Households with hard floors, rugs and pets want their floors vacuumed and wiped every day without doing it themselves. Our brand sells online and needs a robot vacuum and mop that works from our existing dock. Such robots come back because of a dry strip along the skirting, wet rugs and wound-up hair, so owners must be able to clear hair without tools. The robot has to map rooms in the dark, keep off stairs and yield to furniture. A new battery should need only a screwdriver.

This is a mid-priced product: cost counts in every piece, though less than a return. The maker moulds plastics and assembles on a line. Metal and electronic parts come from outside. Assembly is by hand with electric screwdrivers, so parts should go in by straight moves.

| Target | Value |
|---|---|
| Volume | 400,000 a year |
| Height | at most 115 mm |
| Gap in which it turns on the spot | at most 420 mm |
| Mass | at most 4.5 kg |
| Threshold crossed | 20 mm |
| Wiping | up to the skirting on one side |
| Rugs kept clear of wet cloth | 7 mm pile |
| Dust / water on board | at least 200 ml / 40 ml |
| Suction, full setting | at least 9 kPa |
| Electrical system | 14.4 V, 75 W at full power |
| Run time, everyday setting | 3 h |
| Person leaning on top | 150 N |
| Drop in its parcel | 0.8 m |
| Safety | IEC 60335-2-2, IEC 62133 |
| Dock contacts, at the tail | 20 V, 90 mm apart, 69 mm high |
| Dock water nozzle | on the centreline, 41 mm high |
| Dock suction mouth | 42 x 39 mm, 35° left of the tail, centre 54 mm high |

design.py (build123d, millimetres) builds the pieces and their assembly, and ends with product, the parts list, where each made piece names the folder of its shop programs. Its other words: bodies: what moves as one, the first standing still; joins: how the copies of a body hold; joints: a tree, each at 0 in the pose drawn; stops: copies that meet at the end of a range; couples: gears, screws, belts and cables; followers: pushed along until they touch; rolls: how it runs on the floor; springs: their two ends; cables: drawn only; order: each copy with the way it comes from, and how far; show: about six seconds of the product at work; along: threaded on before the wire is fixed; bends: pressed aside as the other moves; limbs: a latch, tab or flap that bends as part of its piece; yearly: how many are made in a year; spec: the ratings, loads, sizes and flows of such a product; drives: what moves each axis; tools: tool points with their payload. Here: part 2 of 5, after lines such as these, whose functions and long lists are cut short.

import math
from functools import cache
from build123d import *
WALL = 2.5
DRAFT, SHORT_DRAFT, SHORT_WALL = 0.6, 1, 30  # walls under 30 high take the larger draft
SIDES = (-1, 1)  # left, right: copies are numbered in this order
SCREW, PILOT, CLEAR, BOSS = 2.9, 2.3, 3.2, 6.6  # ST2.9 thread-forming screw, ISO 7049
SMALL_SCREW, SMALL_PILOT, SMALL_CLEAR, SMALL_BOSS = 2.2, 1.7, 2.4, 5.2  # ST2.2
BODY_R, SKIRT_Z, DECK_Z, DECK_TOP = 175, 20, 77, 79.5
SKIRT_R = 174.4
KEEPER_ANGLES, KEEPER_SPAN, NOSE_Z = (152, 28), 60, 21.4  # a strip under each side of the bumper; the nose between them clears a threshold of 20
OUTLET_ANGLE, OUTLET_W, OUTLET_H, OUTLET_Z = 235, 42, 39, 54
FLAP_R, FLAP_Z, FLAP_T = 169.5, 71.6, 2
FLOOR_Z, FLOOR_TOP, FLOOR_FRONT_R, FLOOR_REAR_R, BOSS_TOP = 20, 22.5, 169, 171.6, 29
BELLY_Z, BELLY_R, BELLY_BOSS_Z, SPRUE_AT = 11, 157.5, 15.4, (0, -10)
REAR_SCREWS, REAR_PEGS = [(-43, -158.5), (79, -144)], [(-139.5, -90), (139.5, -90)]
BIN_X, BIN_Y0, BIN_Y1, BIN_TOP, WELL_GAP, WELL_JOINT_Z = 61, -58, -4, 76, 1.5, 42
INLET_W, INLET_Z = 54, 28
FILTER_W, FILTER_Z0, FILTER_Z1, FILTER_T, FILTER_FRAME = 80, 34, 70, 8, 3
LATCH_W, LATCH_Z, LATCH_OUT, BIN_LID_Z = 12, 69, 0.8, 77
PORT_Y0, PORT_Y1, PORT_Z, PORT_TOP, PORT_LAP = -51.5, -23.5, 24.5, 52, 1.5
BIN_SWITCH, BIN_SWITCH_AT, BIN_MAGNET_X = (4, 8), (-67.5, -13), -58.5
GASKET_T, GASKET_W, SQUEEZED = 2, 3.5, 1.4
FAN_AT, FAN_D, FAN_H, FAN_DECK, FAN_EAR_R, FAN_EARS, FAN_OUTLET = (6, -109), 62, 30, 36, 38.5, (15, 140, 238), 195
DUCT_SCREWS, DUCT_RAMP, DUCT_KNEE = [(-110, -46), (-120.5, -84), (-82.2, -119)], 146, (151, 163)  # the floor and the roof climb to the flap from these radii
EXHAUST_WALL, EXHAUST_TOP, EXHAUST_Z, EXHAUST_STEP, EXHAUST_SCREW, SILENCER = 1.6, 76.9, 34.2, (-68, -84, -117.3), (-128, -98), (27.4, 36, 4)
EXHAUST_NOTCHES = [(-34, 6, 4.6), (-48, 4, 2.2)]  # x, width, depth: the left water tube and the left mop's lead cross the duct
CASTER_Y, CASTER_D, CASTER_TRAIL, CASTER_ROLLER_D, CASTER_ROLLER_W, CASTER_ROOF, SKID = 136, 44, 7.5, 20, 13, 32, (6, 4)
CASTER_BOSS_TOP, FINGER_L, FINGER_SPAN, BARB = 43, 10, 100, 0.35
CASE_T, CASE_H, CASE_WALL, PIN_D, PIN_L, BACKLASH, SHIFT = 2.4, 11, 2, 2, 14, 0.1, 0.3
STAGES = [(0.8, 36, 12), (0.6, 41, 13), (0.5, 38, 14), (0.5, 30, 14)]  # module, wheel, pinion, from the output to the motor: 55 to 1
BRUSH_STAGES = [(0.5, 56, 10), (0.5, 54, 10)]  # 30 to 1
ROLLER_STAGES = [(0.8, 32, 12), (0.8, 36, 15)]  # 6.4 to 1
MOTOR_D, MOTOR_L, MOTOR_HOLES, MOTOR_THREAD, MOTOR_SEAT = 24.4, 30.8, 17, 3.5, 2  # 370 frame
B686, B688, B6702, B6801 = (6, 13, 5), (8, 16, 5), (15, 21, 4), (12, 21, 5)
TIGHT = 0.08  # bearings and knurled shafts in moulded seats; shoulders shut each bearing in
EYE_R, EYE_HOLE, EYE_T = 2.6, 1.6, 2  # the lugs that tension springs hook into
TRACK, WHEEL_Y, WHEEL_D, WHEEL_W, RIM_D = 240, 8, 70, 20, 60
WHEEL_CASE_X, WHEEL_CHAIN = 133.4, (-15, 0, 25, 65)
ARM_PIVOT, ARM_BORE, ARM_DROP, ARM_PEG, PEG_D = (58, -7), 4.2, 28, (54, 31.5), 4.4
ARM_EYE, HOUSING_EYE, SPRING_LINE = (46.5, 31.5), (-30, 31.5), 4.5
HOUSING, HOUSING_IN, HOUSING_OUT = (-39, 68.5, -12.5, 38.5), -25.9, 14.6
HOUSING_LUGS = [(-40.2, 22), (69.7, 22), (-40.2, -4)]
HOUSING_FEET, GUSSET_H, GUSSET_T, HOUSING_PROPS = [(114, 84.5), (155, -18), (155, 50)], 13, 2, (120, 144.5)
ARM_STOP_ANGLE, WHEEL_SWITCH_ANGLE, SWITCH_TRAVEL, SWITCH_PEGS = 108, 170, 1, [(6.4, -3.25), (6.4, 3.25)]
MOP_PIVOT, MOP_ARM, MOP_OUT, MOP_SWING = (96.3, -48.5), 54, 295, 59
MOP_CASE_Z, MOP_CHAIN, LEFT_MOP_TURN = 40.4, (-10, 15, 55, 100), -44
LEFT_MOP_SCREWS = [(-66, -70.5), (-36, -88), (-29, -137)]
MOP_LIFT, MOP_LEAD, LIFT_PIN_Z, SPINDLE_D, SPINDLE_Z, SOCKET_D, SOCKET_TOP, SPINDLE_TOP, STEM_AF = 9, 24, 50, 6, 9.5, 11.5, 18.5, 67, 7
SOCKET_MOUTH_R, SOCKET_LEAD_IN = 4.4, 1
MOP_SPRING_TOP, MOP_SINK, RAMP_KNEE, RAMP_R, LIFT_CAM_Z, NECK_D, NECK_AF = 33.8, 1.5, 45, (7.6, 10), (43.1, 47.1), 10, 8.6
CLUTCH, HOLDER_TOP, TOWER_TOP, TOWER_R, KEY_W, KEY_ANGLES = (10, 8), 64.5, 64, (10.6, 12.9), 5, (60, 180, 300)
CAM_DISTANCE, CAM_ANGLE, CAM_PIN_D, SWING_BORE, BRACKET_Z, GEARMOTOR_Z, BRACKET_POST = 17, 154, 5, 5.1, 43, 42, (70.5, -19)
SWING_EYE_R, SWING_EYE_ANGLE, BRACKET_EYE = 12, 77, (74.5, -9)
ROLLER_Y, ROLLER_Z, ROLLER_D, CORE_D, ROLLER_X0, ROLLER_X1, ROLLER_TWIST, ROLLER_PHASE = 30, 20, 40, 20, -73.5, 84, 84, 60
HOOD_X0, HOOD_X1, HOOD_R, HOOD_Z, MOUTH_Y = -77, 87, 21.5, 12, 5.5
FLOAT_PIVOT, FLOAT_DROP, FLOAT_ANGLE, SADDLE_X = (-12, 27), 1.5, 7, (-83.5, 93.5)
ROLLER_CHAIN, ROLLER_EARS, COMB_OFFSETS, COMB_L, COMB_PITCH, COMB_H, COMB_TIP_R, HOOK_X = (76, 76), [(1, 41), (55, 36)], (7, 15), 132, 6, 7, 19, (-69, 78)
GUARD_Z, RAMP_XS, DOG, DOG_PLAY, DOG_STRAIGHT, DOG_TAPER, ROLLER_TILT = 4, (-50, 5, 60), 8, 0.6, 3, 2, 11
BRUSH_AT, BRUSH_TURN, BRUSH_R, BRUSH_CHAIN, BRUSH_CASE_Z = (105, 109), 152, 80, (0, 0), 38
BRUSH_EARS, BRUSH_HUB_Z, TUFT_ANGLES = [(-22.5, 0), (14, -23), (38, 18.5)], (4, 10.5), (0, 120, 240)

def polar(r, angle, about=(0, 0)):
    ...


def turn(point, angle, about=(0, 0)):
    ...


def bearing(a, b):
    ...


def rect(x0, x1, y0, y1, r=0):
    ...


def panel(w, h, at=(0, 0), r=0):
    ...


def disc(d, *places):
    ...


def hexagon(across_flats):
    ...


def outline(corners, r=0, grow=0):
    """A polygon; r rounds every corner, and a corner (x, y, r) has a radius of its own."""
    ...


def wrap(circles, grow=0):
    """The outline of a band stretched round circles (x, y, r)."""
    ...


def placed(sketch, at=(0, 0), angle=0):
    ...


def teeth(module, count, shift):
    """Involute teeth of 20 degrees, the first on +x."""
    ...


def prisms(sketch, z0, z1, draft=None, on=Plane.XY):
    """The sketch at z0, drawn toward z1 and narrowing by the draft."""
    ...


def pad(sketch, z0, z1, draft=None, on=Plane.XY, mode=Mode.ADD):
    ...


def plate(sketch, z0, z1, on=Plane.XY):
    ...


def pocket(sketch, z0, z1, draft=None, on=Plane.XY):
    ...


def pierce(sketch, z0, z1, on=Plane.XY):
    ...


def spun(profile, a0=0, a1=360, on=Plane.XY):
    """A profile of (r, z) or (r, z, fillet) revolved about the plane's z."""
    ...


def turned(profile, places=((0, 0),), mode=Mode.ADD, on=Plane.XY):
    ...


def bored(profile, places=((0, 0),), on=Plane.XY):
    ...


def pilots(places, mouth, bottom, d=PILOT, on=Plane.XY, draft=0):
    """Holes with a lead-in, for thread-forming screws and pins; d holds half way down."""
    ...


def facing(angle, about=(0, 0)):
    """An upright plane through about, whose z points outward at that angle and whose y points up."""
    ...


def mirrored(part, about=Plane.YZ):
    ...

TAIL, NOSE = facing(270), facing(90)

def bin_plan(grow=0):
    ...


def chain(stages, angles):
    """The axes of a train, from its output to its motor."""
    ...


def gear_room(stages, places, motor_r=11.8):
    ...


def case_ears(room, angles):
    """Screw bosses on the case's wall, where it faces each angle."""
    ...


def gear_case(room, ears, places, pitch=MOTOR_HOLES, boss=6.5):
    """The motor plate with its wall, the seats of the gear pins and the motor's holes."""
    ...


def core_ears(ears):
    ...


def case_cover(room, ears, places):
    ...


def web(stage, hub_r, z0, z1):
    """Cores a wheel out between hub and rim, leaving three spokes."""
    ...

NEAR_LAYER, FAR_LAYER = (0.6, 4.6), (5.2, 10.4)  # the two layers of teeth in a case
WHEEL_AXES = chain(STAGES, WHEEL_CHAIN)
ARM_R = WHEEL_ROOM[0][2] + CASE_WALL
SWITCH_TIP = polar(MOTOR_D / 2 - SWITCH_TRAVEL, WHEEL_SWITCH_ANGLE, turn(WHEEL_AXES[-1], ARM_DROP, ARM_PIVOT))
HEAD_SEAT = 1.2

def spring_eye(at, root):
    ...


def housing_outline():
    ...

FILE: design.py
def housing_room():
    u0, u1, v0, v1 = HOUSING
    return prisms(outline([(u0 + 2, v0 - 3), (u1 - 2, v0 - 3), (u1 - 2, v1 - 2, 10), (u0 + 2, v1 - 2, 8)]), HOUSING_IN, HOUSING_OUT)


FOOT_PLANE = Plane((0, BOSS_TOP - WHEEL_D / 2, 0), x_dir=(0, 0, 1), z_dir=(0, 1, 0))  # x along the axle, y forward
FOOT_HOLES = [(x - WHEEL_CASE_X, y - WHEEL_Y) for x, y in HOUSING_FEET]


EYE_PLANE, EYE_ROOT = FOOT_PLANE.offset(HOUSING_EYE[1] - FOOT_PLANE.origin.Y), HOUSING_EYE[0] - 4


def spring_hatch(top):
    """The slot in the roof through which the spring is hooked on, once the arm is in."""
    slot = rect(SPRING_LINE - 3.8, SPRING_LINE + 3.8, EYE_ROOT, ARM_EYE[0] + 2)
    return prisms(slot, EYE_T, top, 0, EYE_PLANE)[0].fuse(*prisms(rect(SPRING_LINE - 3.8, HOUSING_OUT, EYE_ROOT, HOUSING_EYE[0] + 3.5), -EYE_T / 2, top, 0, EYE_PLANE))


def gusset(corner, reach):
    """A triangular rib between a foot and the wall that it stands out from."""
    x, y = corner
    return outline([(x, y), (x + reach, y), (x + reach, y + 1), (x, y + GUSSET_H)])


@cache
def make_right_wheel_housing():
    u0, u1, v0, v1 = HOUSING
    foot, dropped = BOSS_TOP - WHEEL_D / 2 - 0.06, turn(ARM_PEG, ARM_DROP, ARM_PIVOT)
    upper, along = polar(ARM_R + PEG_D / 2 - 0.01, ARM_STOP_ANGLE), Plane((0, 0, 0), x_dir=(0, 0, 1), z_dir=(-1, 0, 0))
    with BuildPart() as housing:
        pad(outline([(u0, v0), (u1, v0), (u1, v1, 12), (u0, v1, 10)]), HOUSING_IN, HOUSING_OUT + 2)
        pad(disc(SMALL_BOSS, *HOUSING_LUGS), HOUSING_IN, HOUSING_IN + 8)
        (w, u), *outer = FOOT_HOLES
        pad(rect(u1 - 1, u + 4.2, foot, foot + WALL + 0.1), HOUSING_IN, w + 4.4)
        plate(gusset((u1 - 1, foot + 2), u + 5 - u1), HOUSING_IN, HOUSING_IN + 3)
        for w, u in outer:
            pad(rect(u - 4 - GUSSET_T, u + 4 + GUSSET_T, foot, foot + WALL + 0.1), HOUSING_OUT + 1, w + 4)
            for s in SIDES:
                rib = prisms(rect(u + s * 3.6, u + s * (3.8 + GUSSET_T), foot, v1), HOUSING_OUT + 1, w + 4)[0]
                add(rib & prisms(gusset((HOUSING_OUT + 1, foot + 2), w + 2.8 - HOUSING_OUT), -u - 10, 10 - u, 0, along)[0])
        add(housing_room(), mode=Mode.SUBTRACT)
        pierce(disc(CLEAR, *FOOT_HOLES), -1, WALL + 1, FOOT_PLANE)
        pilots(HOUSING_LUGS, HOUSING_IN, HOUSING_IN + 8, SMALL_PILOT)
        pierce(disc(4 - TIGHT, ARM_PIVOT), HOUSING_OUT, HOUSING_OUT + 2)
        add(spring_hatch(12), mode=Mode.SUBTRACT)
        pad(rect(u0 + 1.8, EYE_ROOT + 0.5, HOUSING_EYE[1] - EYE_T / 2 - 0.3, HOUSING_EYE[1] + EYE_T / 2 + 0.3), HOUSING_OUT + 0.5, SPRING_LINE - EYE_R)
        plate(spring_eye((SPRING_LINE, HOUSING_EYE[0]), (SPRING_LINE, EYE_ROOT)), -EYE_T / 2, EYE_T / 2, EYE_PLANE)
        pad(disc(PEG_D, upper, (dropped[0] - PEG_D + 0.13, dropped[1])) + rect(upper[0] - 1, upper[0] + 1, upper[1], v1 - 1), HOUSING_OUT, CASE_H - 2)  # the stops; a rib backs the upper one
    return housing.part


def make_left_wheel_housing():
    return mirrored(make_right_wheel_housing())


def make_housing_side():
    motor = WHEEL_AXES[-1]
    with BuildPart() as side:
        plate(housing_outline(), HOUSING_IN - 2, HOUSING_IN)
        pierce(wrap([(*turn(motor, a, ARM_PIVOT), MOTOR_D / 2 + 1.3) for a in (0, ARM_DROP)]), HOUSING_IN - 2, HOUSING_IN)
        pierce(disc(4.1, ARM_PIVOT) + disc(SMALL_CLEAR, *HOUSING_LUGS) + placed(disc(2.1, *SWITCH_PEGS), SWITCH_TIP, WHEEL_SWITCH_ANGLE), HOUSING_IN - 2, HOUSING_IN)
    return side.part


def coil(outer, wire, length):
    """A spring at its fitted length; that of a tension spring is taken inside its hooks, which pass through the holes of two eyes"""
    with BuildPart() as spring:
        plate(disc(outer) - disc(outer - 2 * wire), 0, length)
    return spring.part


WHEEL_SPRING = (7, 0.8, ARM_EYE[0] - HOUSING_EYE[0] - EYE_HOLE)  # outside, wire, fitted length
WHEEL_HOOKS = [(HOUSING_EYE[0] + EYE_HOLE / 2, HOUSING_EYE[1]), (ARM_EYE[0] - EYE_HOLE / 2, ARM_EYE[1])]


def make_wheel_spring():
    return coil(*WHEEL_SPRING)


# ---------------------------------------------------------------- mop drives

MOP_IN = polar(MOP_ARM, MOP_OUT - MOP_SWING, MOP_PIVOT)
MOP_AT = {-1: (-MOP_IN[0], MOP_IN[1]), 1: polar(MOP_ARM, MOP_OUT, MOP_PIVOT)}
MOP_FRAME = {s: Plane((*MOP_AT[s], MOP_CASE_Z), x_dir=(*polar(1, a), 0), z_dir=(0, 0, -1)) for s, a in ((-1, LEFT_MOP_TURN), (1, MOP_OUT - 180))}
MOP_AXES = chain(STAGES, MOP_CHAIN)
MOP_ROOM = gear_room(STAGES, MOP_AXES)
MOP_EARS = case_ears(MOP_ROOM, (-100, 0, 100))
MOP_BEARINGS = (CASE_H, CASE_H + 4)
LIFT_TURN = 360 * MOP_LIFT / MOP_LEAD
CAM_AT = polar(CAM_DISTANCE, CAM_ANGLE, MOP_PIVOT)
CAM_THROW = CAM_DISTANCE * math.sin(math.radians(MOP_SWING / 2))
FIN_ANGLE = CAM_ANGLE + MOP_SWING / 2  # with the mop out
CAM_Z, FIN_L = GEARMOTOR_Z - 6.2, 28
FIN_TOP = CAM_Z - 0.5
STOP_POST = turn((MOP_PIVOT[0] + FIN_L - 1.5, MOP_PIVOT[1] + (BOSS - CAM_PIN_D) / 2 + 0.14), FIN_ANGLE, MOP_PIVOT)
SWING_EYE = polar(SWING_EYE_R, SWING_EYE_ANGLE, MOP_PIVOT)
SWING_WAY = bearing(SWING_EYE, BRACKET_EYE)
SWING_KNEE = polar(-8, SWING_WAY + MOP_SWING / 2, SWING_EYE)


def within(frame, at):
    return tuple(frame.to_local_coords(Vector(*at, 0)))[:2]


def tower_slots(width):
    return Sketch() + [placed(rect(TOWER_R[0] - 1.5, TOWER_R[1] + 1, -width / 2, width / 2), angle=a) for a in KEY_ANGLES]


def mop_case():
    """With the tower whose three slots keep the clutch holder from turning; the lift pin is pressed in through one of them."""
    gear_case(MOP_ROOM, MOP_EARS, MOP_AXES)
    rim = MOP_CASE_Z - TOWER_TOP
    pad(disc(2 * TOWER_R[1]), -CASE_T, rim, DRAFT)
    pocket(disc(2 * TOWER_R[0] + 0.4), rim, -CASE_T, DRAFT)
    pocket(tower_slots(KEY_W + 0.6), rim, MOP_CASE_Z - LIFT_PIN_Z + 2, DRAFT)
    pierce(disc(NECK_D + 0.6), -CASE_T, 0)


def make_left_mop_case():
    ears = [within(MOP_FRAME[-1], at) for at in LEFT_MOP_SCREWS]
    with BuildPart() as case:
        mop_case()
        lugs(ears, MOP_ROOM)
        core_ears(MOP_EARS)
    return case.part


def lugs(places, room):
    """Lugs of the motor plate, for the screws that hold a case to the chassis."""
    for at in places:
        x, y, r = min(room, key=lambda c: math.dist(at, c[:2]) - c[2])
        plate(wrap([(*at, 4), (x, y, 0.6 * r)]) - wrap(room, 1) - disc(CLEAR, at), -CASE_T, 0)


def swing_lug():
    return wrap([(*within(MOP_FRAME[1], MOP_PIVOT), 4), (*within(MOP_FRAME[1], SWING_KNEE), 3)])


def swing_eye():
    return spring_eye(within(MOP_FRAME[1], SWING_EYE), within(MOP_FRAME[1], SWING_KNEE))


def swing_fin(root):
    return placed(rect(root, FIN_L, CAM_PIN_D / 2, CAM_PIN_D / 2 + 3.4), within(MOP_FRAME[1], MOP_PIVOT), MOP_OUT - 180 - FIN_ANGLE)


def make_swing_arm():
    """The right gear case, with its pivot, the fin that the cam pushes and the eye of the spring."""
    pivot, eye_z = within(MOP_FRAME[1], MOP_PIVOT), MOP_CASE_Z - BRACKET_Z
    with BuildPart() as arm:
        mop_case()
        plate((disc(12, pivot) + swing_lug()) - wrap(MOP_ROOM, 1), -CASE_T, 0)
        pad(disc(12, pivot) - wrap(MOP_ROOM, 1), 0, CASE_H)
        pad(swing_fin(0), MOP_CASE_Z - FIN_TOP, CASE_H)
        plate(swing_fin(0) & disc(13.6, pivot), -CASE_T, MOP_CASE_Z - FIN_TOP)
        plate(swing_eye() & swing_lug(), -CASE_T, eye_z)
        plate(swing_eye(), eye_z, eye_z - EYE_T)
        pierce(disc(SWING_BORE, pivot), CASE_H, -CASE_T)
    return arm.part


def make_mop_cover():
    with BuildPart() as cover:
        case_cover(MOP_ROOM, MOP_EARS, MOP_AXES)
        pad(disc(25), CASE_H + CASE_T, MOP_BEARINGS[1] + 5.2)
        pilots([(0, 0)], CASE_H, MOP_BEARINGS[1] + 4, B6702[1] - TIGHT)  # seat of two 6702 bearings
        pierce(disc(18.4), CASE_H, MOP_BEARINGS[1] + 5.2)
    return cover.part


def neck_section(grow=0):
    return disc(NECK_D + grow) & panel(NECK_AF + grow, NECK_D + 2)


def make_mop_gear():
    """Its neck passes through the motor plate, and drives the lift cam by two flats. Its shoulder ends just under that plate, which shuts gear and bearings in."""
    hub, (seat, top) = (B6702[0] + TIGHT) / 2, [MOP_CASE_Z - z for z in LIFT_CAM_Z]
    with BuildPart() as gear:
        plate(teeth(*STAGES[0][:2], -SHIFT), *FAR_LAYER)
        turned([(0, FAR_LAYER[1]), (8.4, FAR_LAYER[1]), (8.4, CASE_H), (hub, CASE_H), (hub, CASE_H + 7.6), (7.2, CASE_H + 8), (0, CASE_H + 8)])
        pad(disc(12.2), FAR_LAYER[0], 0.3)
        plate(disc(NECK_D), 0.3, seat)
        plate(neck_section(), seat, top)
        chamfer(gear.faces().sort_by(Axis.Z)[0].edges(), 0.3)
        web(STAGES[0], 8.6, FAR_LAYER[0], FAR_LAYER[0] + 3)
        pocket(disc(SOCKET_D + 0.7), CASE_H + 8, MOP_CASE_Z - MOP_SPRING_TOP)
        pierce(disc(SPINDLE_D + 0.2), top, CASE_H)
    return gear.part


@cache
def make_left_lift_cam():
    """The two ends of the lift pin ride on two helical ramps; the walls at their feet drive it by a pure couple, 9 from the axis, so that it slides down them under the spring.

    The feet lie lower than the pin, so that the spring presses the pad on the floor. At the ramps' heads the pin meets the walls' backs, and the motor's current tells that the pad is up."""
    (r0, r1), (z0, z1), gap = RAMP_R, LIFT_CAM_Z, PIN_D / 2 + 0.03
    foot, top = LIFT_PIN_Z - 1.16, LIFT_PIN_Z + MOP_LIFT + 1.5
    steep, lean = MOP_LEAD + MOP_SINK * 360 / RAMP_KNEE, (top - foot + MOP_SINK) * math.tan(math.radians(DRAFT))
    with BuildPart() as cam:
        plate(disc(2 * r1), z0, z0 + 2)
        pad(disc(2 * r1), z0 + 2, top, DRAFT)
        pocket(disc(2 * r0 + 0.2), top, z1, DRAFT)
        pierce(neck_section(-TIGHT), z0, z1)
        for start in (0, 180):
            for lead, a0, a1, sink in ((steep, 0, RAMP_KNEE, MOP_SINK), (MOP_LEAD, RAMP_KNEE, LIFT_TURN, 0)):
                path = Wire([Edge.make_helix(lead, lead * (a1 - a0) / 360, r1)])
                cut = Solid.sweep(rect(r0 - 1, r1 + 1, 0, 18).face().moved(Plane.XZ.location), path, is_frenet=True)
                add(cut.moved(Pos(0, 0, foot - sink + lead * a0 / 360) * Rot(0, 0, start + a0)), mode=Mode.SUBTRACT)
            pocket(placed(rect(r0 - 1, r1 + 1, -gap - lean, lean + 0.01), angle=start), top, foot - MOP_SINK, DRAFT)
            pierce(placed(rect(r0 - 1, r1 + 1, 0, gap), angle=start + LIFT_TURN), foot + MOP_LIFT, top)
    return cam.part


def make_right_lift_cam():
    return mirrored(make_left_lift_cam(), Plane.XZ)


HOLDER_Z, CLUTCH_Z, CLIP_Z = LIFT_PIN_Z + PIN_D / 2, HOLDER_TOP - CLUTCH[1] - 0.2, HOLDER_TOP + 0.2


def make_clutch_holder():
    """Rides on the lift pin. Its roller clutch lets the spindle run free while it mops, and holds it when the gear runs backward."""
    flange = HOLDER_TOP - 2
    with BuildPart() as holder:
        keys = tower_slots(KEY_W) & disc(2 * TOWER_R[1])
        plate(disc(2 * RAMP_R[1]) + keys, flange, HOLDER_TOP)
        pad(keys - disc(2 * TOWER_R[0] - 0.4), flange, HOLDER_Z + 0.5, DRAFT)
        pad(disc(CLUTCH[0] + 4), flange, HOLDER_Z)
        pilots([(0, 0)], HOLDER_TOP, CLUTCH_Z, CLUTCH[0] - TIGHT)  # seat of an HF0608 roller clutch
        pierce(disc(SPINDLE_D + 0.6), HOLDER_Z, CLUTCH_Z)
    return holder.part


SOCKET_MOUTH = [(0, SPINDLE_Z + SOCKET_LEAD_IN), (SOCKET_MOUTH_R - SOCKET_LEAD_IN, SPINDLE_Z + SOCKET_LEAD_IN), (SOCKET_MOUTH_R, SPINDLE_Z)]  # leads the stem in
SPINDLE_PROFILE = [*SOCKET_MOUTH, (SOCKET_D / 2 - 0.4, SPINDLE_Z), (SOCKET_D / 2, SPINDLE_Z + 0.4), (SOCKET_D / 2, SOCKET_TOP - 0.3), (SOCKET_D / 2 - 0.3, SOCKET_TOP), (SPINDLE_D / 2 + 1, SOCKET_TOP),
                   (SPINDLE_D / 2, SOCKET_TOP + 1.7), (SPINDLE_D / 2, SPINDLE_TOP - 0.8), (SPINDLE_D / 2 - 0.5, SPINDLE_TOP), (0, SPINDLE_TOP)]
SOCKET_FLOOR, CLIP_GROOVE = SPINDLE_Z + 7.5, (5, CLIP_Z, CLIP_Z + 0.75)  # the groove takes a DIN 6799 clip


def make_mop_spindle():
    with BuildPart() as spindle:
        turned(SPINDLE_PROFILE)
        pierce(hexagon(STEM_AF + 0.15), SPINDLE_Z, SOCKET_FLOOR)
        pierce(disc(PIN_D - 0.02, (0, LIFT_PIN_Z)), -SPINDLE_D, SPINDLE_D, Plane.YZ)
        pierce(disc(SPINDLE_D + 1) - disc(CLIP_GROOVE[0]), *CLIP_GROOVE[1:])
    return spindle.part


MOP_SPRING = (10, 0.6, MOP_SPRING_TOP - SOCKET_TOP)


def make_mop_spring():
    return coil(*MOP_SPRING)


CAM_TURN, CAM_HUB_R, CAM_TIP_R = FIN_ANGLE + 90, 3.8, CAM_PIN_D / 2 + 0.3
CAM_FLANK = CAM_TURN + math.degrees(math.acos((CAM_HUB_R - CAM_TIP_R) / CAM_THROW))
CAM_STOP = polar(6, CAM_FLANK - 90, polar(CAM_HUB_R + 1.98, CAM_FLANK, CAM_AT))


def make_swing_cam():
    with BuildPart() as cam:
        plate(wrap([(0, 0, CAM_HUB_R), (CAM_THROW, 0, CAM_TIP_R)]), CAM_Z, CAM_Z + 2.4)
        plate(disc(5.4), CAM_Z + 2.4, GEARMOTOR_Z - 2.3)
        plate(disc(CAM_PIN_D, (CAM_THROW, 0)), CAM_Z - 4.2, CAM_Z)
        pierce(disc(1.8, (CAM_THROW, 0)), CAM_Z - 4.2, BRACKET_Z)
        pierce(disc(3 - TIGHT) - rect(-2, TIGHT / 2 - 1, -2, 2), CAM_Z, BRACKET_Z)  # the gearmotor's shaft has a flat
    return cam.part


GEARMOTOR_HOLES = [polar(4.5, 90 * s, CAM_AT) for s in SIDES]


def gearmotor_seat(grow=0):
    return panel(10.4 + 2 * grow, 12.4 + 2 * grow, CAM_AT, 0.3 + grow)


def make_swing_bracket():
    """The gearmotor stands in a sunken seat, so that its encoder and plug clear the deck."""
    knee, floor = polar(8, SWING_WAY, BRACKET_EYE), GEARMOTOR_Z - 2
    with BuildPart() as bracket:
        body = wrap([(*MOP_PIVOT, 5.5), (*BRACKET_POST, 4), (*STOP_POST, 4.5), (*CAM_AT, 10.5)])
        plate(body + wrap([(*BRACKET_POST, EYE_R), (*knee, EYE_R)]) + spring_eye(BRACKET_EYE, knee), BRACKET_Z, BRACKET_Z + EYE_T)
        plate(gearmotor_seat(1.8), floor, BRACKET_Z)
        pad(disc(4, CAM_STOP), BRACKET_Z, CAM_Z + 0.4)  # the cam backs gently against this peg, and its encoder counts from there
        pierce(gearmotor_seat(), GEARMOTOR_Z, BRACKET_Z + EYE_T)
        pierce(disc(5.05, MOP_PIVOT) + disc(CLEAR, BRACKET_POST, STOP_POST) + disc(4.1, CAM_AT) + disc(1.8, *GEARMOTOR_HOLES), floor, BRACKET_Z + EYE_T)
    return bracket.part


SWING_SPRING = (7, 0.8, math.dist(SWING_EYE, BRACKET_EYE) - EYE_HOLE)
SWING_HOOKS = [(*polar(s * EYE_HOLE / 2, SWING_WAY, at), BRACKET_Z + EYE_T / 2) for s, at in ((1, SWING_EYE), (-1, BRACKET_EYE))]


def make_swing_spring():
    return coil(*SWING_SPRING)


# ---------------------------------------------------------------- side brushes

BRUSH_FRAME = {s: Plane((s * BRUSH_AT[0], BRUSH_AT[1], BRUSH_CASE_Z), x_dir=(*polar(1, BRUSH_TURN if s > 0 else 180 - BRUSH_TURN), 0), z_dir=(0, 0, -1)) for s in SIDES}
BRUSH_AXES = chain(BRUSH_STAGES, BRUSH_CHAIN)
BRUSH_ROOM = gear_room(BRUSH_STAGES, BRUSH_AXES)
BRUSH_COVER_EARS = case_ears(BRUSH_ROOM, (0, 145, -145))
BRUSH_SCREWS = [tuple(BRUSH_FRAME[s].from_local_coords((x, s * y, 0)))[:2] for s in SIDES for x, y in BRUSH_EARS]
BRUSH_SQUARE, BRUSH_CATCH, BRUSH_CATCH_Z = 4.8, 0.2, BRUSH_HUB_Z[0] + 2  # the shaft's fingers catch that far under the hub's ledge


@cache
def make_right_brush_case():
    with BuildPart() as case:
        gear_case(BRUSH_ROOM, BRUSH_COVER_EARS, BRUSH_AXES)
        lugs(BRUSH_EARS, BRUSH_ROOM)
        core_ears(BRUSH_COVER_EARS)
        pilots([(0, 0)], 0, -1.3, 5.2)
    return case.part


def make_left_brush_case():
    return mirrored(make_right_brush_case(), Plane.XZ)


def make_brush_cover():
    with BuildPart() as cover:
        case_cover(BRUSH_ROOM, BRUSH_COVER_EARS, BRUSH_AXES)
        pad(disc(11), CASE_H + CASE_T, BRUSH_CASE_Z - FLOOR_Z)
        pilots([(0, 0)], CASE_H, BRUSH_CASE_Z - FLOOR_Z, 7.2)
    return cover.part


def make_brush_gear():
    """Its shaft ends in two fingers that snap under the hub: a pull of about 20 N takes the brush off for cleaning. Two slides of the mould form their catches."""
    shoulder, ledge = BRUSH_CASE_Z - BRUSH_HUB_Z[1], BRUSH_CASE_Z - BRUSH_CATCH_Z
    tip, reach = ledge + 1.5, BRUSH_SQUARE / 2 + 0.05 + BRUSH_CATCH
    catch = [(reach - 0.35, ledge - 0.21), (reach, ledge + 0.4), (reach, ledge + 0.6), (reach - 0.65, tip)]
    with BuildPart() as gear:
        plate(teeth(*BRUSH_STAGES[0][:2], -SHIFT), FAR_LAYER[0], FAR_LAYER[0] + 4)
        web(BRUSH_STAGES[0], 4.6, FAR_LAYER[0] + 4, FAR_LAYER[0] + 2)
        plate(disc(9), FAR_LAYER[0] + 4, CASE_H - 0.15)
        pad(disc(7.04), CASE_H - 0.15, shoulder)
        pad(disc(5.15), FAR_LAYER[0], -1.15)
        plate(panel(BRUSH_SQUARE, BRUSH_SQUARE, r=0.6), shoulder, ledge + 0.5)
        plate(outline(catch + [(-x, z) for x, z in catch[::-1]]), -1.6, 1.6, Plane.XZ)
        pocket(rect(-0.6, 0.6, -4, 4), tip, tip - 10.5)  # parts the fingers
        pocket(disc(2.7), -1.15, tip - 12.5, DRAFT)
    return gear.part


def make_brush_hub():
    z0, z1 = BRUSH_HUB_Z
    with BuildPart() as hub:
        turned([(0, BRUSH_CATCH_Z), (3.6, BRUSH_CATCH_Z), (3.7, z0), (5.6, z0), (5.6, z0 + 1), (8.4, z0 + 1), (8.4, z0), (11, z0), (11, z0 + 3.4, 1.2), (5.2, z0 + 3.6), (5, z1), (0, z1)])
        for a in TUFT_ANGLES:
            plate(placed(rect(9, 27, -3, 3, 1.5), angle=a), z0, z0 + 3)
            pierce(placed(rect(13, 28, -1.5, 1.5), angle=a), z0, z0 + 1.5)
        pierce(panel(BRUSH_SQUARE + 0.1, BRUSH_SQUARE + 0.1), z0, z1)
    return hub.part


# ---------------------------------------------------------------- roller

ROLLER_FRAME = Plane((0, ROLLER_Y, ROLLER_Z), x_dir=(0, 1, 0), z_dir=(1, 0, 0))
DRIVE_FRAME = Plane((HOOD_X0 - 2 - CASE_T, ROLLER_Y, ROLLER_Z), x_dir=(0, -1, 0), z_dir=(-1, 0, 0))
ROLLER_AXES = chain(ROLLER_STAGES, ROLLER_CHAIN)
ROLLER_ROOM = gear_room(ROLLER_STAGES, ROLLER_AXES, 12)
ROLLER_COVER_EARS = case_ears(ROLLER_ROOM, (0, 150, 215))
ROLLER_LUGS = [(ROLLER_Y - y, z - ROLLER_Z) for y, z in ROLLER_EARS]
ROLLER_MIDDLE, SLEEVE_R, BLADE_L = (ROLLER_X0 + ROLLER_X1) / 2, CORE_D / 2 + 1.5, 77
SOCKET_END = ROLLER_X0 + DOG_STRAIGHT + DOG_TAPER + 1
HOOD_OUT, HOOD_SPLIT, LEDGE_Z, CAP_SQUARE = HOOD_R + 2, FLOAT_PIVOT[1], 26, 12
ARM_Z = FLOAT_PIVOT[1] - 3.5
HOOD_RISE = ROLLER_Z + HOOD_OUT - HOOD_SPLIT
HOOD_ARC = (HOOD_OUT**2 + HOOD_RISE**2) / (2 * HOOD_RISE)
FLOAT_STOPS = [((x, y), z + r) for x, centre, r in (  # posts of the top shell end the float, over the gear case and over the far end of the hood
    (HOOD_X0 - 2 - CASE_T / 2, (ROLLER_Y - ROLLER_AXES[-1][0], ROLLER_Z + ROLLER_AXES[-1][1]), ROLLER_ROOM[-1][2] + CASE_WALL),
    (HOOD_X1 - 5, (ROLLER_Y, ROLLER_Z + HOOD_OUT - HOOD_ARC), HOOD_ARC)) for y, z in [turn(centre, FLOAT_ANGLE, FLOAT_PIVOT)]]
COMB_TEETH = [(k + 0.5) * COMB_PITCH - COMB_L / 2 for k in range(COMB_L // COMB_PITCH)]
COMB_Z = [ROLLER_Z + math.sqrt(COMB_TIP_R**2 - (dy - 0.8) ** 2) for dy in COMB_OFFSETS]
SADDLE_TOP = FLOAT_PIVOT[1] + 2.7
SADDLE_SCREWS = [(x, FLOAT_PIVOT[0] - 8.5) for x in SADDLE_X]


def arch(half, z0, z1, top, lean):
    """A section across the roller: two drafted legs from z0 up to z1, under an arc."""
    with BuildSketch() as s:
        with BuildLine():
            foot = half + lean * (z1 - z0) * math.tan(math.radians(DRAFT))
            Polyline((ROLLER_Y - half, z1), (ROLLER_Y - foot, z0), (ROLLER_Y + foot, z0), (ROLLER_Y + half, z1))
            ThreePointArc((ROLLER_Y + half, z1), (ROLLER_Y, top), (ROLLER_Y - half, z1))
        make_face()
    return s.sketch


def hood_room():
    return prisms(arch(HOOD_R, HOOD_Z - 1, ROLLER_Z + 0.2, ROLLER_Z + HOOD_R, 1), HOOD_X0, HOOD_X1, 0, Plane.YZ)[0] & prisms(rect(HOOD_X0, HOOD_X1, 0, 60), HOOD_Z - 1, 50)[0]


def suction_mouth():
    return prisms(panel(INLET_W, 14, (0, INLET_Z + 6), 3), -MOUTH_Y + 1, -ROLLER_Y + 2, on=TAIL)[0]


def make_roller_housing():
    y, z = FLOAT_PIVOT
    with BuildPart() as hood:
        plate(arch(HOOD_OUT, HOOD_Z, HOOD_SPLIT, ROLLER_Z + HOOD_OUT, -1), HOOD_X0 - 2, HOOD_X1 + 2, Plane.YZ)
        arm = wrap([(y, z, z - ARM_Z), (ROLLER_Y - 15, ARM_Z + 6, 6)])
        ears = [wrap([(*at, 4), (ROLLER_Y + math.copysign(15, at[0] - ROLLER_Y), z + 2, 5)]) for at in ROLLER_EARS]
        plate(arm + ears, HOOD_X0 - 2, HOOD_X0, Plane.YZ)
        plate(arm, HOOD_X1, HOOD_X1 + 2, Plane.YZ)
        for x0, way in ((HOOD_X0 - 2, -1), (HOOD_X1 + 2, 1)):  # trunnions
            pad(disc(5, FLOAT_PIVOT), x0, x0 + 7 * way, on=Plane.YZ)
            pocket(disc(2, FLOAT_PIVOT), x0 + 7 * way, x0, on=Plane.YZ)
        snout = rect(-INLET_W / 2 - 3, INLET_W / 2 + 3, MOUTH_Y, ROLLER_Y - 2)
        pad(snout, HOOD_SPLIT, INLET_Z + 15.8)
        pad(snout, HOOD_SPLIT, HOOD_Z)
        for dy, tip in zip(COMB_OFFSETS, COMB_Z):
            pad(panel(COMB_L + 4, 5.6, (ROLLER_MIDDLE, ROLLER_Y + dy)), HOOD_SPLIT + 3, tip + COMB_H + 1.8)
        for x in HOOK_X:  # ledges for the guard's latches
            plate(panel(10, 2 * HOOD_OUT + 3, (x, ROLLER_Y)), LEDGE_Z, LEDGE_Z + 2)
        add([hood_room(), suction_mouth()], mode=Mode.SUBTRACT)
        for dy, tip in zip(COMB_OFFSETS, COMB_Z):
            pierce(panel(COMB_L, 1.6, (ROLLER_MIDDLE, ROLLER_Y + dy)), ROLLER_Z, tip + COMB_H)
            pocket(panel(COMB_L + 0.7, 2.3, (ROLLER_MIDDLE, ROLLER_Y + dy)), tip - 3, tip + COMB_H - 2.8)
        pierce(disc(25.4, (ROLLER_Y, ROLLER_Z)) + rect(ROLLER_Y - 12.7, ROLLER_Y + 12.7, 0, ROLLER_Z) + disc(CLEAR, *ROLLER_EARS), HOOD_X0 - 2, HOOD_X0 + 1, Plane.YZ)
        pierce(rect(ROLLER_Y - CAP_SQUARE / 2 - 0.05, ROLLER_Y + CAP_SQUARE / 2 + 0.05, 0, ROLLER_Z + CAP_SQUARE / 2), HOOD_X1 - 1, HOOD_X1 + 2, Plane.YZ)
    return hood.part

def make_comb():
    """Teeth toward -y, tips at y = 0; they reach 1 into the bristles."""
    with BuildPart() as comb:
        saw = [(x + dx, y) for x in COMB_TEETH for dx, y in ((-1.5, 3), (-0.5, 0), (0.5, 0), (1.5, 3))]
        plate(outline([(-COMB_L / 2, 3), *saw, (COMB_L / 2, 3), (COMB_L / 2, COMB_H), (-COMB_L / 2, COMB_H)]), -0.75, 0.75)
    return comb.part


def guard_ramp():
    """A section of the ribs that lift the housing over a threshold."""
    front = ROLLER_Y + HOOD_OUT
    return [(front - 0.5, GUARD_Z + 1), (front + 3.5, GUARD_Z), (front + 8.6, BELLY_Z - 0.5), (front + 8.8, HOOD_Z - 0.2), (front - 0.5, HOOD_Z - 0.2)]


def make_roller_guard():
    """Its four latches have sloping catches: a pull of about 20 N takes it off."""
    z, inner = GUARD_Z + 2, HOOD_OUT + 1.7
    with BuildPart() as guard:
        plate(rect(HOOD_X0 + 2, HOOD_X1 + 2, ROLLER_Y - inner - 2.6, ROLLER_Y + inner + 2.6, 1.5), GUARD_Z, z)
        chamfer(guard.faces().sort_by(Axis.Z)[0].edges(), 0.8)
        pad(rect(HOOD_X0 + 2.4, HOOD_X1 + 1.8, ROLLER_Y - HOOD_OUT, ROLLER_Y + HOOD_OUT) - rect(HOOD_X0, HOOD_X1 - 0.1, ROLLER_Y - HOOD_R, ROLLER_Y + HOOD_R), z, HOOD_Z)
        plate(rect(HOOD_X1, HOOD_X1 + 1.7, ROLLER_Y - 5.8, ROLLER_Y + 5.8), HOOD_Z, ROLLER_Z - CAP_SQUARE / 2)  # holds the end cap up
        pierce(rect(ROLLER_X0 + 1.5, ROLLER_X1 - 0.5, ROLLER_Y - 16.4, ROLLER_Y + 15.2, 1), GUARD_Z, z)
        for x in RAMP_XS:
            add(prisms(outline(guard_ramp()), x - 2, x + 2, 0, Plane.YZ)[0] & prisms(panel(2, 80, (x, ROLLER_Y)), GUARD_Z, HOOD_Z)[0])
        for x in HOOK_X:
            for s in SIDES:
                hook = [(inner + 0.2, z), (inner + 2.2, z), (inner + 1.5, LEDGE_Z + 5), (inner + 0.5, LEDGE_Z + 5), (inner - 0.8, LEDGE_Z + 2.8), (inner - 0.8, LEDGE_Z + 2.43), (inner - 0.05, LEDGE_Z + 1.93)]
                latch = prisms(outline([(ROLLER_Y + s * dy, h) for dy, h in hook]), x - 5, x + 5, 0, Plane.YZ)[0]
                add(latch & prisms(panel(8, 80, (x, ROLLER_Y)), z, LEDGE_Z + 6)[0])
                pierce(rect(x - 4.3, x + 4.3, ROLLER_Y + s * (inner - 1.7), ROLLER_Y + s * (inner + 0.2)), GUARD_Z, z)
    return guard.part


GUARD_LIP = (ROLLER_X1 - ROLLER_X0 - 5, 5.2, 1)


def make_guard_lip():
    with BuildPart() as lip:
        plate(panel(*GUARD_LIP[:2], r=0.6), 0, GUARD_LIP[2])
    return lip.part


def core_bores():
    """The square that the gear drives, and the long hollow with the seat of a 688 bearing."""
    socket, seat = prisms(placed(panel(DOG + DOG_PLAY, DOG + DOG_PLAY, r=0.2), angle=-ROLLER_PHASE), ROLLER_X0, SOCKET_END)[0], (B688[1] - TIGHT) / 2
    hollow = spun([(0, SOCKET_END + WALL), (6.1, SOCKET_END + WALL), (7.4, ROLLER_X1 - 5), (seat, ROLLER_X1 - 5), (seat, ROLLER_X1 - 0.4), (8.3, ROLLER_X1), (0, ROLLER_X1)])
    return socket, hollow


@cache
def make_roller_core():
    with BuildPart() as core:
        plate(disc(CORE_D), ROLLER_X0, ROLLER_X1)
        add(list(core_bores()), mode=Mode.SUBTRACT)
    return core.part


def chevron(r0, r1, thickness, angle):
    """A strip that winds away from the roller's middle to both ends."""
    section = placed(rect(r0, r1, -thickness / 2, thickness / 2), angle=angle - ROLLER_TWIST / 2).face()
    half = Solid.extrude_linear_with_rotation(section, (0, 0, 0), (0, 0, BLADE_L), ROLLER_TWIST)
    return [h.moved(Pos(0, 0, ROLLER_MIDDLE)) for h in (half, half.mirror(Plane.XY))]


def make_roller_blades():
    with BuildPart() as blades:
        plate(disc(2 * SLEEVE_R) - disc(CORE_D), ROLLER_MIDDLE - BLADE_L - 0.5, ROLLER_MIDDLE + BLADE_L + 0.5)
        for a in (0, 180):
            add(chevron(SLEEVE_R - 0.8, COMB_TIP_R - 0.5, 1.8, a))
    return blades.part


def make_roller_end_cap():
    stub = (B688[0] + TIGHT) / 2
    with BuildPart() as cap:
        plate(disc(26), ROLLER_X1 + 0.6, HOOD_X1 - 0.8)
        pad(panel(CAP_SQUARE, CAP_SQUARE, r=1), HOOD_X1 - 0.8, HOOD_X1 + 2.8, DRAFT)
        turned([(0, ROLLER_X1 + 0.6), (5, ROLLER_X1 + 0.6), (5, ROLLER_X1), (stub, ROLLER_X1), (stub, ROLLER_X1 - 4.8), (3.6, ROLLER_X1 - 5.2), (0, ROLLER_X1 - 5.2)])
        bored([(0, ROLLER_X1 - 3.2), (2, ROLLER_X1 - 3.2), (2.1, ROLLER_X1 + 2.4), (4, ROLLER_X1 + 2.6), (4.1, HOOD_X1 + 2.8), (0, HOOD_X1 + 2.8)])
    return cap.part


def make_roller_gear_case():
    with BuildPart() as case:
        gear_case(ROLLER_ROOM, ROLLER_COVER_EARS, ROLLER_AXES, 16, 10.1)
        lugs(ROLLER_LUGS, ROLLER_ROOM)
        plate(disc(BOSS, *ROLLER_LUGS), -CASE_T, 0)
        pad(disc(BOSS, *ROLLER_LUGS), 0, 6)
        pilots(ROLLER_LUGS, -CASE_T, 6, draft=SHORT_DRAFT)
        pad(disc(25.2), -CASE_T, -6)
        pilots([(0, 0)], 0, -5, B6801[1] - TIGHT)  # seat of a 6801 bearing
        pierce(disc(18), -6, 0)
        core_ears(ROLLER_COVER_EARS)
    return case.part


def make_roller_gear_cover():
    with BuildPart() as cover:
        case_cover(ROLLER_ROOM, ROLLER_COVER_EARS, ROLLER_AXES)
        pilots([(0, 0)], CASE_H, CASE_H + 1.5, 4.1)
        pierce(disc(SMALL_BOSS + 0.6, *ROLLER_COVER_EARS), CASE_H + CASE_T - HEAD_SEAT, CASE_H + CASE_T)
    return cover.part


def make_roller_gear():
    """Its square dog has play and a tapered tip, so that the roller swings out by its far end once the guard is off."""
    hub, waist = (B6801[0] + TIGHT) / 2, DRIVE_FRAME.origin.X - ROLLER_X0 - DOG_STRAIGHT
    with BuildPart() as gear:
        plate(teeth(*ROLLER_STAGES[0][:2], -SHIFT), NEAR_LAYER[0], FAR_LAYER[0])
        turned([(0, NEAR_LAYER[0]), (7, NEAR_LAYER[0]), (7, 0), (hub, 0), (hub, -5.4), (5.75, -6), (0, -6)])
        plate(panel(DOG, DOG), waist, -6)
        pad(panel(DOG, DOG), waist, waist - DOG_TAPER, ROLLER_TILT + 1)
        pad(disc(4), FAR_LAYER[0], CASE_H + 1.35)
        web(ROLLER_STAGES[0], 2.6, FAR_LAYER[0], FAR_LAYER[0] - 2.2)
        pocket(disc(4.2), waist - DOG_TAPER, NEAR_LAYER[0] + 0.2)
    return gear.part


def make_trunnion_cap():
    with BuildPart() as cap:
        plate(wrap([(0, 0, 3.8), (0, 12, 2.6)]) - disc(CLEAR), 0, WALL)
    return cap.part


# ---------------------------------------------------------------- caster

CASTER_AXLE = (-CASTER_TRAIL, CASTER_ROLLER_D / 2)
BARB_Z = CASTER_BOSS_TOP + FINGER_L


def fork_room():
    return prisms(panel(CASTER_ROLLER_W + 1.2, CASTER_ROLLER_D + 2.2, (0, -CASTER_TRAIL), 1), SKID[1] - 1, CASTER_ROLLER_D + 1.5)[0]


def fork_box(grow=0):
    return panel(CASTER_ROLLER_W + 5 + 2 * grow, CASTER_ROLLER_D + 6 + 2 * grow, (0, -CASTER_TRAIL), 3 + grow)


def fork_hollow():
    r, z = SKID
    return spun([(0, z + 2), (r - 0.8, z + 2), (CASTER_D / 2 - 1.8, NOSE_Z), (0, NOSE_Z)]) - prisms(fork_box(0.4), z, NOSE_Z + 1)[0]


def make_caster_fork():
    """A cone that rides up a threshold of 20 until the roller can take it."""
    half, roof, r = CASTER_ROLLER_W / 2 + 2.3, CASTER_ROLLER_D + 3.5, CASTER_D / 2
    with BuildPart() as fork:
        turned([(0, SKID[1]), (*SKID, 2), (r, NOSE_Z - 1), (r, NOSE_Z), (0, NOSE_Z)])
        add(fork_hollow(), mode=Mode.SUBTRACT)
        pad(fork_box(), NOSE_Z, roof)
        pad(fork_box(), NOSE_Z, 15)
        add(prisms(wrap([(*CASTER_AXLE, 3.8), (-CASTER_TRAIL - 6, 14.2, 1), (-CASTER_TRAIL + 6, 14.2, 1)]), -half, half, 0, Plane.YZ))
        pad(disc(9), roof, CASTER_ROOF)
        add(fork_room(), mode=Mode.SUBTRACT)
        pilots([(0, 0)], CASTER_ROLLER_D + 1.5, CASTER_ROOF, 4 - TIGHT)
        pocket(disc(4.6), CASTER_ROOF, CASTER_ROOF - 3)
        pierce(disc(3 - TIGHT, CASTER_AXLE), -r, r, Plane.YZ)
    return fork.part


def make_caster_roller():
    r, half = CASTER_ROLLER_D / 2, CASTER_ROLLER_W / 2
    with BuildPart() as roller:
        with BuildSketch(Plane.XZ):
            with BuildLine():
                ThreePointArc((r - 1.4, -half), (r, 0), (r - 1.4, half))
                Polyline((r - 1.4, half), (r - 2.8, half), (r - 3, 1.1), (3.9, 1.1), (3.7, half + 0.3), (1.6, half + 0.3), (1.6, -half - 0.3), (3.7, -half - 0.3), (3.9, -1.1), (r - 3, -1.1), (r - 2.8, -half), (r - 1.4, -half))
            make_face()
        revolve(axis=Axis.Z)
    return roller.part


STEM_PROFILE = [(0, CASTER_ROLLER_D), (3, CASTER_ROLLER_D), (3.3, CASTER_ROLLER_D + 0.3), (3.3, CASTER_ROLLER_D + 1.5), (2, CASTER_ROLLER_D + 1.5), (2, BARB_Z + 2), (1.4, BARB_Z + 3.2), (0, BARB_Z + 3.2)]
STEM_GROOVE = (3.2, BARB_Z - 1.15, BARB_Z + 0.65)


def make_caster_stem():
    """Knurled in the fork. Two fingers of the chassis snap into its groove: a pull of about 13 N takes the caster out for cleaning."""
    with BuildPart() as stem:
        turned(STEM_PROFILE)
        pierce(disc(5) - disc(STEM_GROOVE[0]), *STEM_GROOVE[1:])
    return stem.part


# ---------------------------------------------------------------- bin, air and water

BIN_Z = FLOOR_TOP
BIN_MIDDLE = (BIN_Y0 + BIN_Y1) / 2
FILTER_Z = (FILTER_Z0 + FILTER_Z1) / 2
INLET = (INLET_W, WELL_JOINT_Z - INLET_Z, (0, (WELL_JOINT_Z + INLET_Z) / 2))
PORT = (PORT_Y1 - PORT_Y0, PORT_TOP - PORT_Z, (-(PORT_Y0 + PORT_Y1) / 2, (PORT_TOP + PORT_Z) / 2))
FILTER_WINDOW = (FILTER_W, FILTER_Z1 - FILTER_Z0, (0, FILTER_Z))
BIN_FACES = {"inlet": (NOSE, BIN_Y1), "filter": (TAIL, -BIN_Y0), "port": (facing(180), BIN_X)}
BIN_WALL, LEAN = 1.8, math.tan(math.radians(DRAFT))
FILTER_Y = BIN_Y0 + BIN_WALL + (BIN_TOP - FILTER_Z) * LEAN + SQUEEZED
FILTER = (FILTER_W + 2 * FILTER_FRAME, FILTER_Z1 - FILTER_Z0 + 2 * FILTER_FRAME)


def bin_windows(reach):
    port = (PORT[0] - 2 * PORT_LAP, PORT[1] - 2 * PORT_LAP, PORT[2])
    return [prisms(panel(*size, 2), out - 2.7, out + reach, 0, on)[0] for size, (on, out) in zip((INLET, FILTER_WINDOW, port), BIN_FACES.values())]


def bin_face(name, off=0):
    """The plane of a drafted wall of the bin, with its origin at floor level."""
    on, out = BIN_FACES[name]
    return on.location * Pos(0, BIN_TOP, out + off) * Rot(DRAFT, 0, 0) * Pos(0, -BIN_TOP, 0)


def make_dust_bin():
    floor = BIN_Z + BIN_WALL
    with BuildPart() as tub:
        pad(bin_plan(), BIN_TOP, BIN_Z)
        pad(Sketch() + [panel(2 * LATCH_OUT, LATCH_W + 1, (s * BIN_X, BIN_MIDDLE)) for s in SIDES], BIN_TOP, LATCH_Z)  # catches of the lid
        pocket(bin_plan(-BIN_WALL), BIN_TOP, floor)
        for s in SIDES:  # the filter slides down behind these guides, which press it on its seal
            x, y = FILTER[0] / 2 + 0.1, FILTER_Y + FILTER_T - (FILTER_Z - floor) * LEAN
            pad(outline([(s * x, BIN_Y0 + 1.2), (s * (x + 2.2), BIN_Y0 + 1.2), (s * (x + 2.2), y + 2.2), (s * (x - 3), y + 2.2), (s * (x - 3), y), (s * x, y)]), floor, FILTER_Z1)
        pad(panel(FILTER[0] + 2, 1.8, (0, FILTER_Y + FILTER_T / 2)), floor, FILTER_Z0 - FILTER_FRAME)
        y = BIN_SWITCH_AT[1]  # pocket of the magnet that tells the robot that the bin is in
        pad(rect(BIN_MAGNET_X - 1, BIN_MAGNET_X + 3.4, y - 4.4, y + 4.4), floor, floor + 6.5)
        pierce(rect(BIN_MAGNET_X - 0.02, BIN_MAGNET_X + 2.02, y - 3.05, y + 3.05), floor, floor + 6.5)
        add(bin_windows(1), mode=Mode.SUBTRACT)
    return tub.part


def latch_windows():
    return Sketch() + [panel(1, LATCH_W + 0.6, (s * (BIN_X + 0.5), BIN_MIDDLE)) for s in SIDES]


def make_bin_lid():
    """A latch at each end holds it on its seal, and carries the bin when it is lifted by the grip."""
    z = BIN_LID_Z
    with BuildPart() as lid:
        plate(bin_plan() + panel(2 * BIN_X + 4.6, LATCH_W + 6, (0, BIN_MIDDLE), 1) - latch_windows(), z, z + 2)
        plate(bin_plan(-BIN_WALL - 0.2) - rect(-BIN_X + 3.4, BIN_X - 3.4, BIN_Y0 + 3.4, BIN_Y1 - 3.4, 1), z - 3, z)
        pad(panel(60, 1.4, (0, FILTER_Y + FILTER_T / 2)), z, FILTER_Z1 + FILTER_FRAME)  # holds the filter down
        for s in SIDES:
            hook = [(1, z), (2.3, z), (1.9, LATCH_Z - 3), (1.1, LATCH_Z - 3), (0.1, LATCH_Z - 0.8), (0.1, LATCH_Z), (0.87, LATCH_Z)]
            latch = prisms(outline([(s * (BIN_X + dx), h) for dx, h in hook]), -BIN_Y1, -BIN_Y0, 0, Plane.XZ)[0]
            add(latch & prisms(panel(2 * BIN_X + 10, LATCH_W, (0, BIN_MIDDLE)), z, LATCH_Z - 4)[0])
            at = (s * 17, BIN_MIDDLE + 5)  # finger wells either side of the grip
            pad(panel(23.6, 25.6, at, 7.8), z, z - 7.5, 3)
            pocket(panel(20, 22, at, 6), z + 2, z - 5.7, 3)
    return lid.part


def make_lid_seal():
    with BuildPart() as foam:
        plate(bin_plan() - bin_plan(-BIN_WALL), 0, 1.5)
    return foam.part


def make_filter_seal():
    with BuildPart() as foam:
        plate(panel(*FILTER, FILTER_WINDOW[2], 1) - panel(*FILTER_WINDOW, 2), 0, GASKET_T)
    return foam.part


def gasket(size, sill=GASKET_W):
    w, h, (x, z) = size
    with BuildPart() as foam:
        plate(rect(x - w / 2 - GASKET_W, x + w / 2 + GASKET_W, z - h / 2 - sill, z + h / 2 + GASKET_W, 3) - panel(w, h, (x, z), 1), 0, GASKET_T)
    return foam.part


def make_inlet_gasket():
    return gasket(INLET)


def make_filter_gasket():
    return gasket(FILTER_WINDOW)


def make_port_gasket():
    return gasket(PORT, PORT_Z - FLOOR_TOP)


def make_mouth_seal():
    """A thin funnel whose lip folds against the bin well as the roller housing floats; the suction draws it tight."""
    w, h, at, depth, flare = INLET_W + 12, 25, (0, INLET_Z + 7), 6.7, 24
    with BuildPart() as funnel:
        pad(panel(w, h, at, 8), depth, 0, flare)
        pocket(panel(w - 1.6, h - 1.6, at, 7.2), depth, 1, flare)
        pierce(panel(INLET_W, 14, (0, INLET_Z + 6), 3), 0, 1)
    return funnel.part


def make_bin_flap():
    """Bonded along its front edge; the fan holds it shut, and the dock's suction swings it against the duct's wall."""
    with BuildPart() as flap:
        plate(panel(PORT[0] - 0.8, PORT[1] - 0.8, PORT[2], 1.5), 0, 1.3)
    return flap.part


def make_inlet_flap():
    """Bonded along its top edge inside the bin; 150 Pa lift it, and it keeps the dust in when the fan stops."""
    with BuildPart() as flap:
        plate(rect(-INLET_W / 2 - 2, INLET_W / 2 + 2, INLET_Z - 2, WELL_JOINT_Z + 5, 2), 0, 0.6)
    return flap.part


FAN_SCREWS = [polar(FAN_EAR_R, a, FAN_AT) for a in FAN_EARS]
FAN_Z = FAN_DECK + 4
FAN_TOP = FAN_Z + FAN_H + 4
WELL_BACK = BIN_Y0 - WELL_GAP - 2
WELL_WALL = WELL_GAP + 1.6  # from the bin to the outside of its well, where the two halves meet
DUCT_GAP = WELL_WALL + SQUEEZED - 0.05


def fan_flange():
    return disc(FAN_D + 6, FAN_AT) + [wrap([(*at, 4.2), (*FAN_AT, 20)]) for at in FAN_SCREWS]


def fan_channel(grow=0):
    return wrap([(*FAN_AT, 18), (FAN_AT[0] - 16, WELL_BACK - 6, 2), (FAN_AT[0] + 16, WELL_BACK - 6, 2)], grow)


def plenum_room():
    return prisms(rect(-FILTER_W / 2 - 2, FILTER_W / 2 + 2, WELL_BACK - 9.6, WELL_BACK + 4, 2), FLOOR_TOP, FILTER_Z1 + 1)[0]


def make_fan_duct():
    """Open below, where a bead of sealant joins it to the chassis, and in front, where a gasket meets the bin well."""
    half, split = FILTER_W / 2 + 4, FAN_DECK + 1
    with BuildPart() as duct:
        plenum = outline([(-half, BIN_Y0 - DUCT_GAP), (-half, WELL_BACK - 11.6, 4), (half, WELL_BACK - 11.6, 4), (half, BIN_Y0 - DUCT_GAP)])
        pad(plenum, split, FILTER_Z1 + 3)
        pad(plenum, split, FLOOR_TOP)
        plate(fan_flange() + fan_channel(2), FAN_DECK, FAN_DECK + 2)
        pad(fan_channel(2), FAN_DECK, FLOOR_TOP)
        add(plenum_room(), mode=Mode.SUBTRACT)
        pocket(fan_channel(), FLOOR_TOP, FAN_DECK)
        pierce(disc(27, FAN_AT) + disc(CLEAR, *FAN_SCREWS), FAN_DECK, FAN_DECK + 2)
    return duct.part


def make_duct_gasket():
    z0, z1 = FLOOR_TOP + GASKET_W, FILTER_Z1 + 0.5
    return gasket((FILTER_W + 2, z1 - z0, (0, (z0 + z1) / 2)))


def fan_cover_room():
    window = placed(rect(0, FAN_D / 2 + 6, -13, 13), FAN_AT, FAN_OUTLET)
    return prisms(disc(FAN_D + 2, FAN_AT), FAN_DECK + 2, FAN_Z + FAN_H + 2) + prisms(window, FAN_DECK + 2, FAN_Z + 17)


def make_fan_cover():
    with BuildPart() as cover:
        plate(fan_flange(), FAN_DECK + 2, FAN_DECK + 4)
        pad(disc(FAN_D + 6, FAN_AT), FAN_DECK + 4, FAN_TOP)
        fillet(cover.faces().sort_by(Axis.Z)[-1].edges(), 2)
        add(fan_cover_room(), mode=Mode.SUBTRACT)
        pierce(disc(20, FAN_AT) + disc(CLEAR, *FAN_SCREWS), FAN_DECK, FAN_TOP)
    return cover.part


def make_fan_gasket():
    with BuildPart() as foam:
        plate(disc(42) - disc(27), 0, 3)
    return foam.part


DUCT_ROOF, SILL_Z, ALONG_OUTLET = OUTLET_Z + OUTLET_H / 2 + 0.1, OUTLET_Z - OUTLET_H / 2 + 3, facing(OUTLET_ANGLE - 90)


def duct_plan(grow, start, end):
    half, x0, x1 = OUTLET_W / 2 + 0.7 + grow, -113 - grow, -89 + grow
    mouth = lambda r, s: turn((r, s * half), OUTLET_ANGLE)
    return outline([(start, PORT_Y1 + grow), (-76 - 0.4 * grow, PORT_Y1 + grow, 12 + grow), (x0, -58 + 0.4 * grow, 14 + grow), mouth(166.4 - 0.3 * grow, -1), mouth(end, -1), mouth(end, 1), mouth(166.4 - 0.6 * grow, 1),
                    (x1, -126 + 0.2 * grow, 12 - grow), (x1, -69 - 0.4 * grow, 10 - grow), (-70 + 0.4 * grow, PORT_Y0 - grow, 6 - grow), (start, PORT_Y0 - grow)])


def duct_side(grow):
    """The roof stays as low as the bin's port, which keeps the air fast, until it climbs to the flap."""
    r0, r1 = [r - 0.6 * grow for r in DUCT_KNEE]
    return prisms(outline([(0, 0), (0, PORT_TOP + grow), (r0, PORT_TOP + grow, 6 - grow), (r1, DUCT_ROOF + grow, 3 + grow), (190, DUCT_ROOF + grow), (190, 0)]), -100, 100, 0, ALONG_OUTLET)[0]


def duct_ramp(wall=0):
    """The chassis rises inside the duct to the sill of the flap, so that no grit lies behind it; with a wall, the hollow below."""
    top, slope = FLAP_R - 2.8, (SILL_Z - FLOOR_TOP) / (FLAP_R - 2.8 - DUCT_RAMP)
    drop, z = wall * math.hypot(1, slope), FLOOR_TOP - (WALL if wall else 0)
    wedge = outline([(DUCT_RAMP + (z + drop - FLOOR_TOP) / slope, z), (top, z), (top, SILL_Z - drop)])
    return prisms(wedge, -100, 100, 0, ALONG_OUTLET)[0] & prisms(duct_plan(-0.3 - wall, -BIN_X, FLAP_R + 3) & disc(2 * (top + 2.2 - wall)), z, SILL_Z + 1)[0]


def duct_room():
    return prisms(duct_plan(0, -BIN_X, BODY_R + 3), FLOOR_TOP, DECK_Z)[0] & duct_side(0)


def make_emptying_duct():
    """Leads from the bin's side port to the outlet flap; the chassis is its floor, with a bead of sealant."""
    split = BOSS_TOP + 1
    with BuildPart() as duct:
        plan = duct_plan(2, -BIN_X - DUCT_GAP, BODY_R) & disc(2 * (SKIRT_R - WALL - 0.1))
        add(prisms(plan, split, DECK_Z)[0] & duct_side(2))
        pad(plan, split, FLOOR_TOP)
        for at, toward in zip(DUCT_SCREWS, (-45, 0, 180)):
            plate(wrap([(*at, 3.9), (*polar(8, toward, at), 4.5)]) - disc(CLEAR, at), BOSS_TOP, BOSS_TOP + WALL)
        add(duct_room(), mode=Mode.SUBTRACT)
        for s in SIDES:  # seats of the flap's pins
            pierce(placed(rect(FLAP_R - FLAP_T / 2 - 0.15, BODY_R, s * (OUTLET_W / 2 - 0.5), s * (OUTLET_W / 2 + 5)), angle=OUTLET_ANGLE), FLAP_Z - FLAP_T / 2 - 0.05, DECK_Z)
    return duct.part


def exhaust_plan(wall=0):
    """From the fan's window, between the left mop's tower and its motor and over the emptying duct, to the louvres."""
    corners = [(-20, -101.8), (-69.5, -107.4, 13), (-112, -81, 6), (-126, -83, 6), (-150, -102.8), (EXHAUST_STEP[2], -140), (EXHAUST_STEP[2], -99.7, 2), (-87, -120.8, 10), (-50, -124.2, 13), (-14, -134.9)]
    return outline([(*c[:2], c[2] + (wall if k in (1, 6, 8) else -wall)) if len(c) > 2 else c for k, c in enumerate(corners)], grow=-wall)


def exhaust_floor(wall=0):
    (x0, x1, x2), low, high = EXHAUST_STEP, MOP_CASE_Z + CASE_T + wall, PORT_TOP + 2.2 + wall
    side = [(0, low), (x0 + wall / 3, low, 8), (x1 + wall / 3, high, 8), (x2 - wall, high), (x2 - wall - 0.4, EXHAUST_Z + wall), (-170, EXHAUST_Z + wall), (-170, DECK_TOP), (0, DECK_TOP)]
    return prisms(outline(side), 60, 160, 0, Plane.XZ)[0]


def exhaust_room():
    notches = [prisms(rect(x - w / 2, x + w / 2, -132, -100), EXHAUST_TOP, EXHAUST_TOP - deep)[0] for x, w, deep in EXHAUST_NOTCHES]
    x, y = REAR_PEGS[0]
    under_ear = prisms(rect(x - 8, x + 5, y - 16, y + 6), EXHAUST_TOP, DECK_Z - WALL - 0.45)[0]
    return (prisms(exhaust_plan(EXHAUST_WALL), EXHAUST_TOP, EXHAUST_Z)[0] & exhaust_floor(EXHAUST_WALL)).fuse(*notches, under_ear)
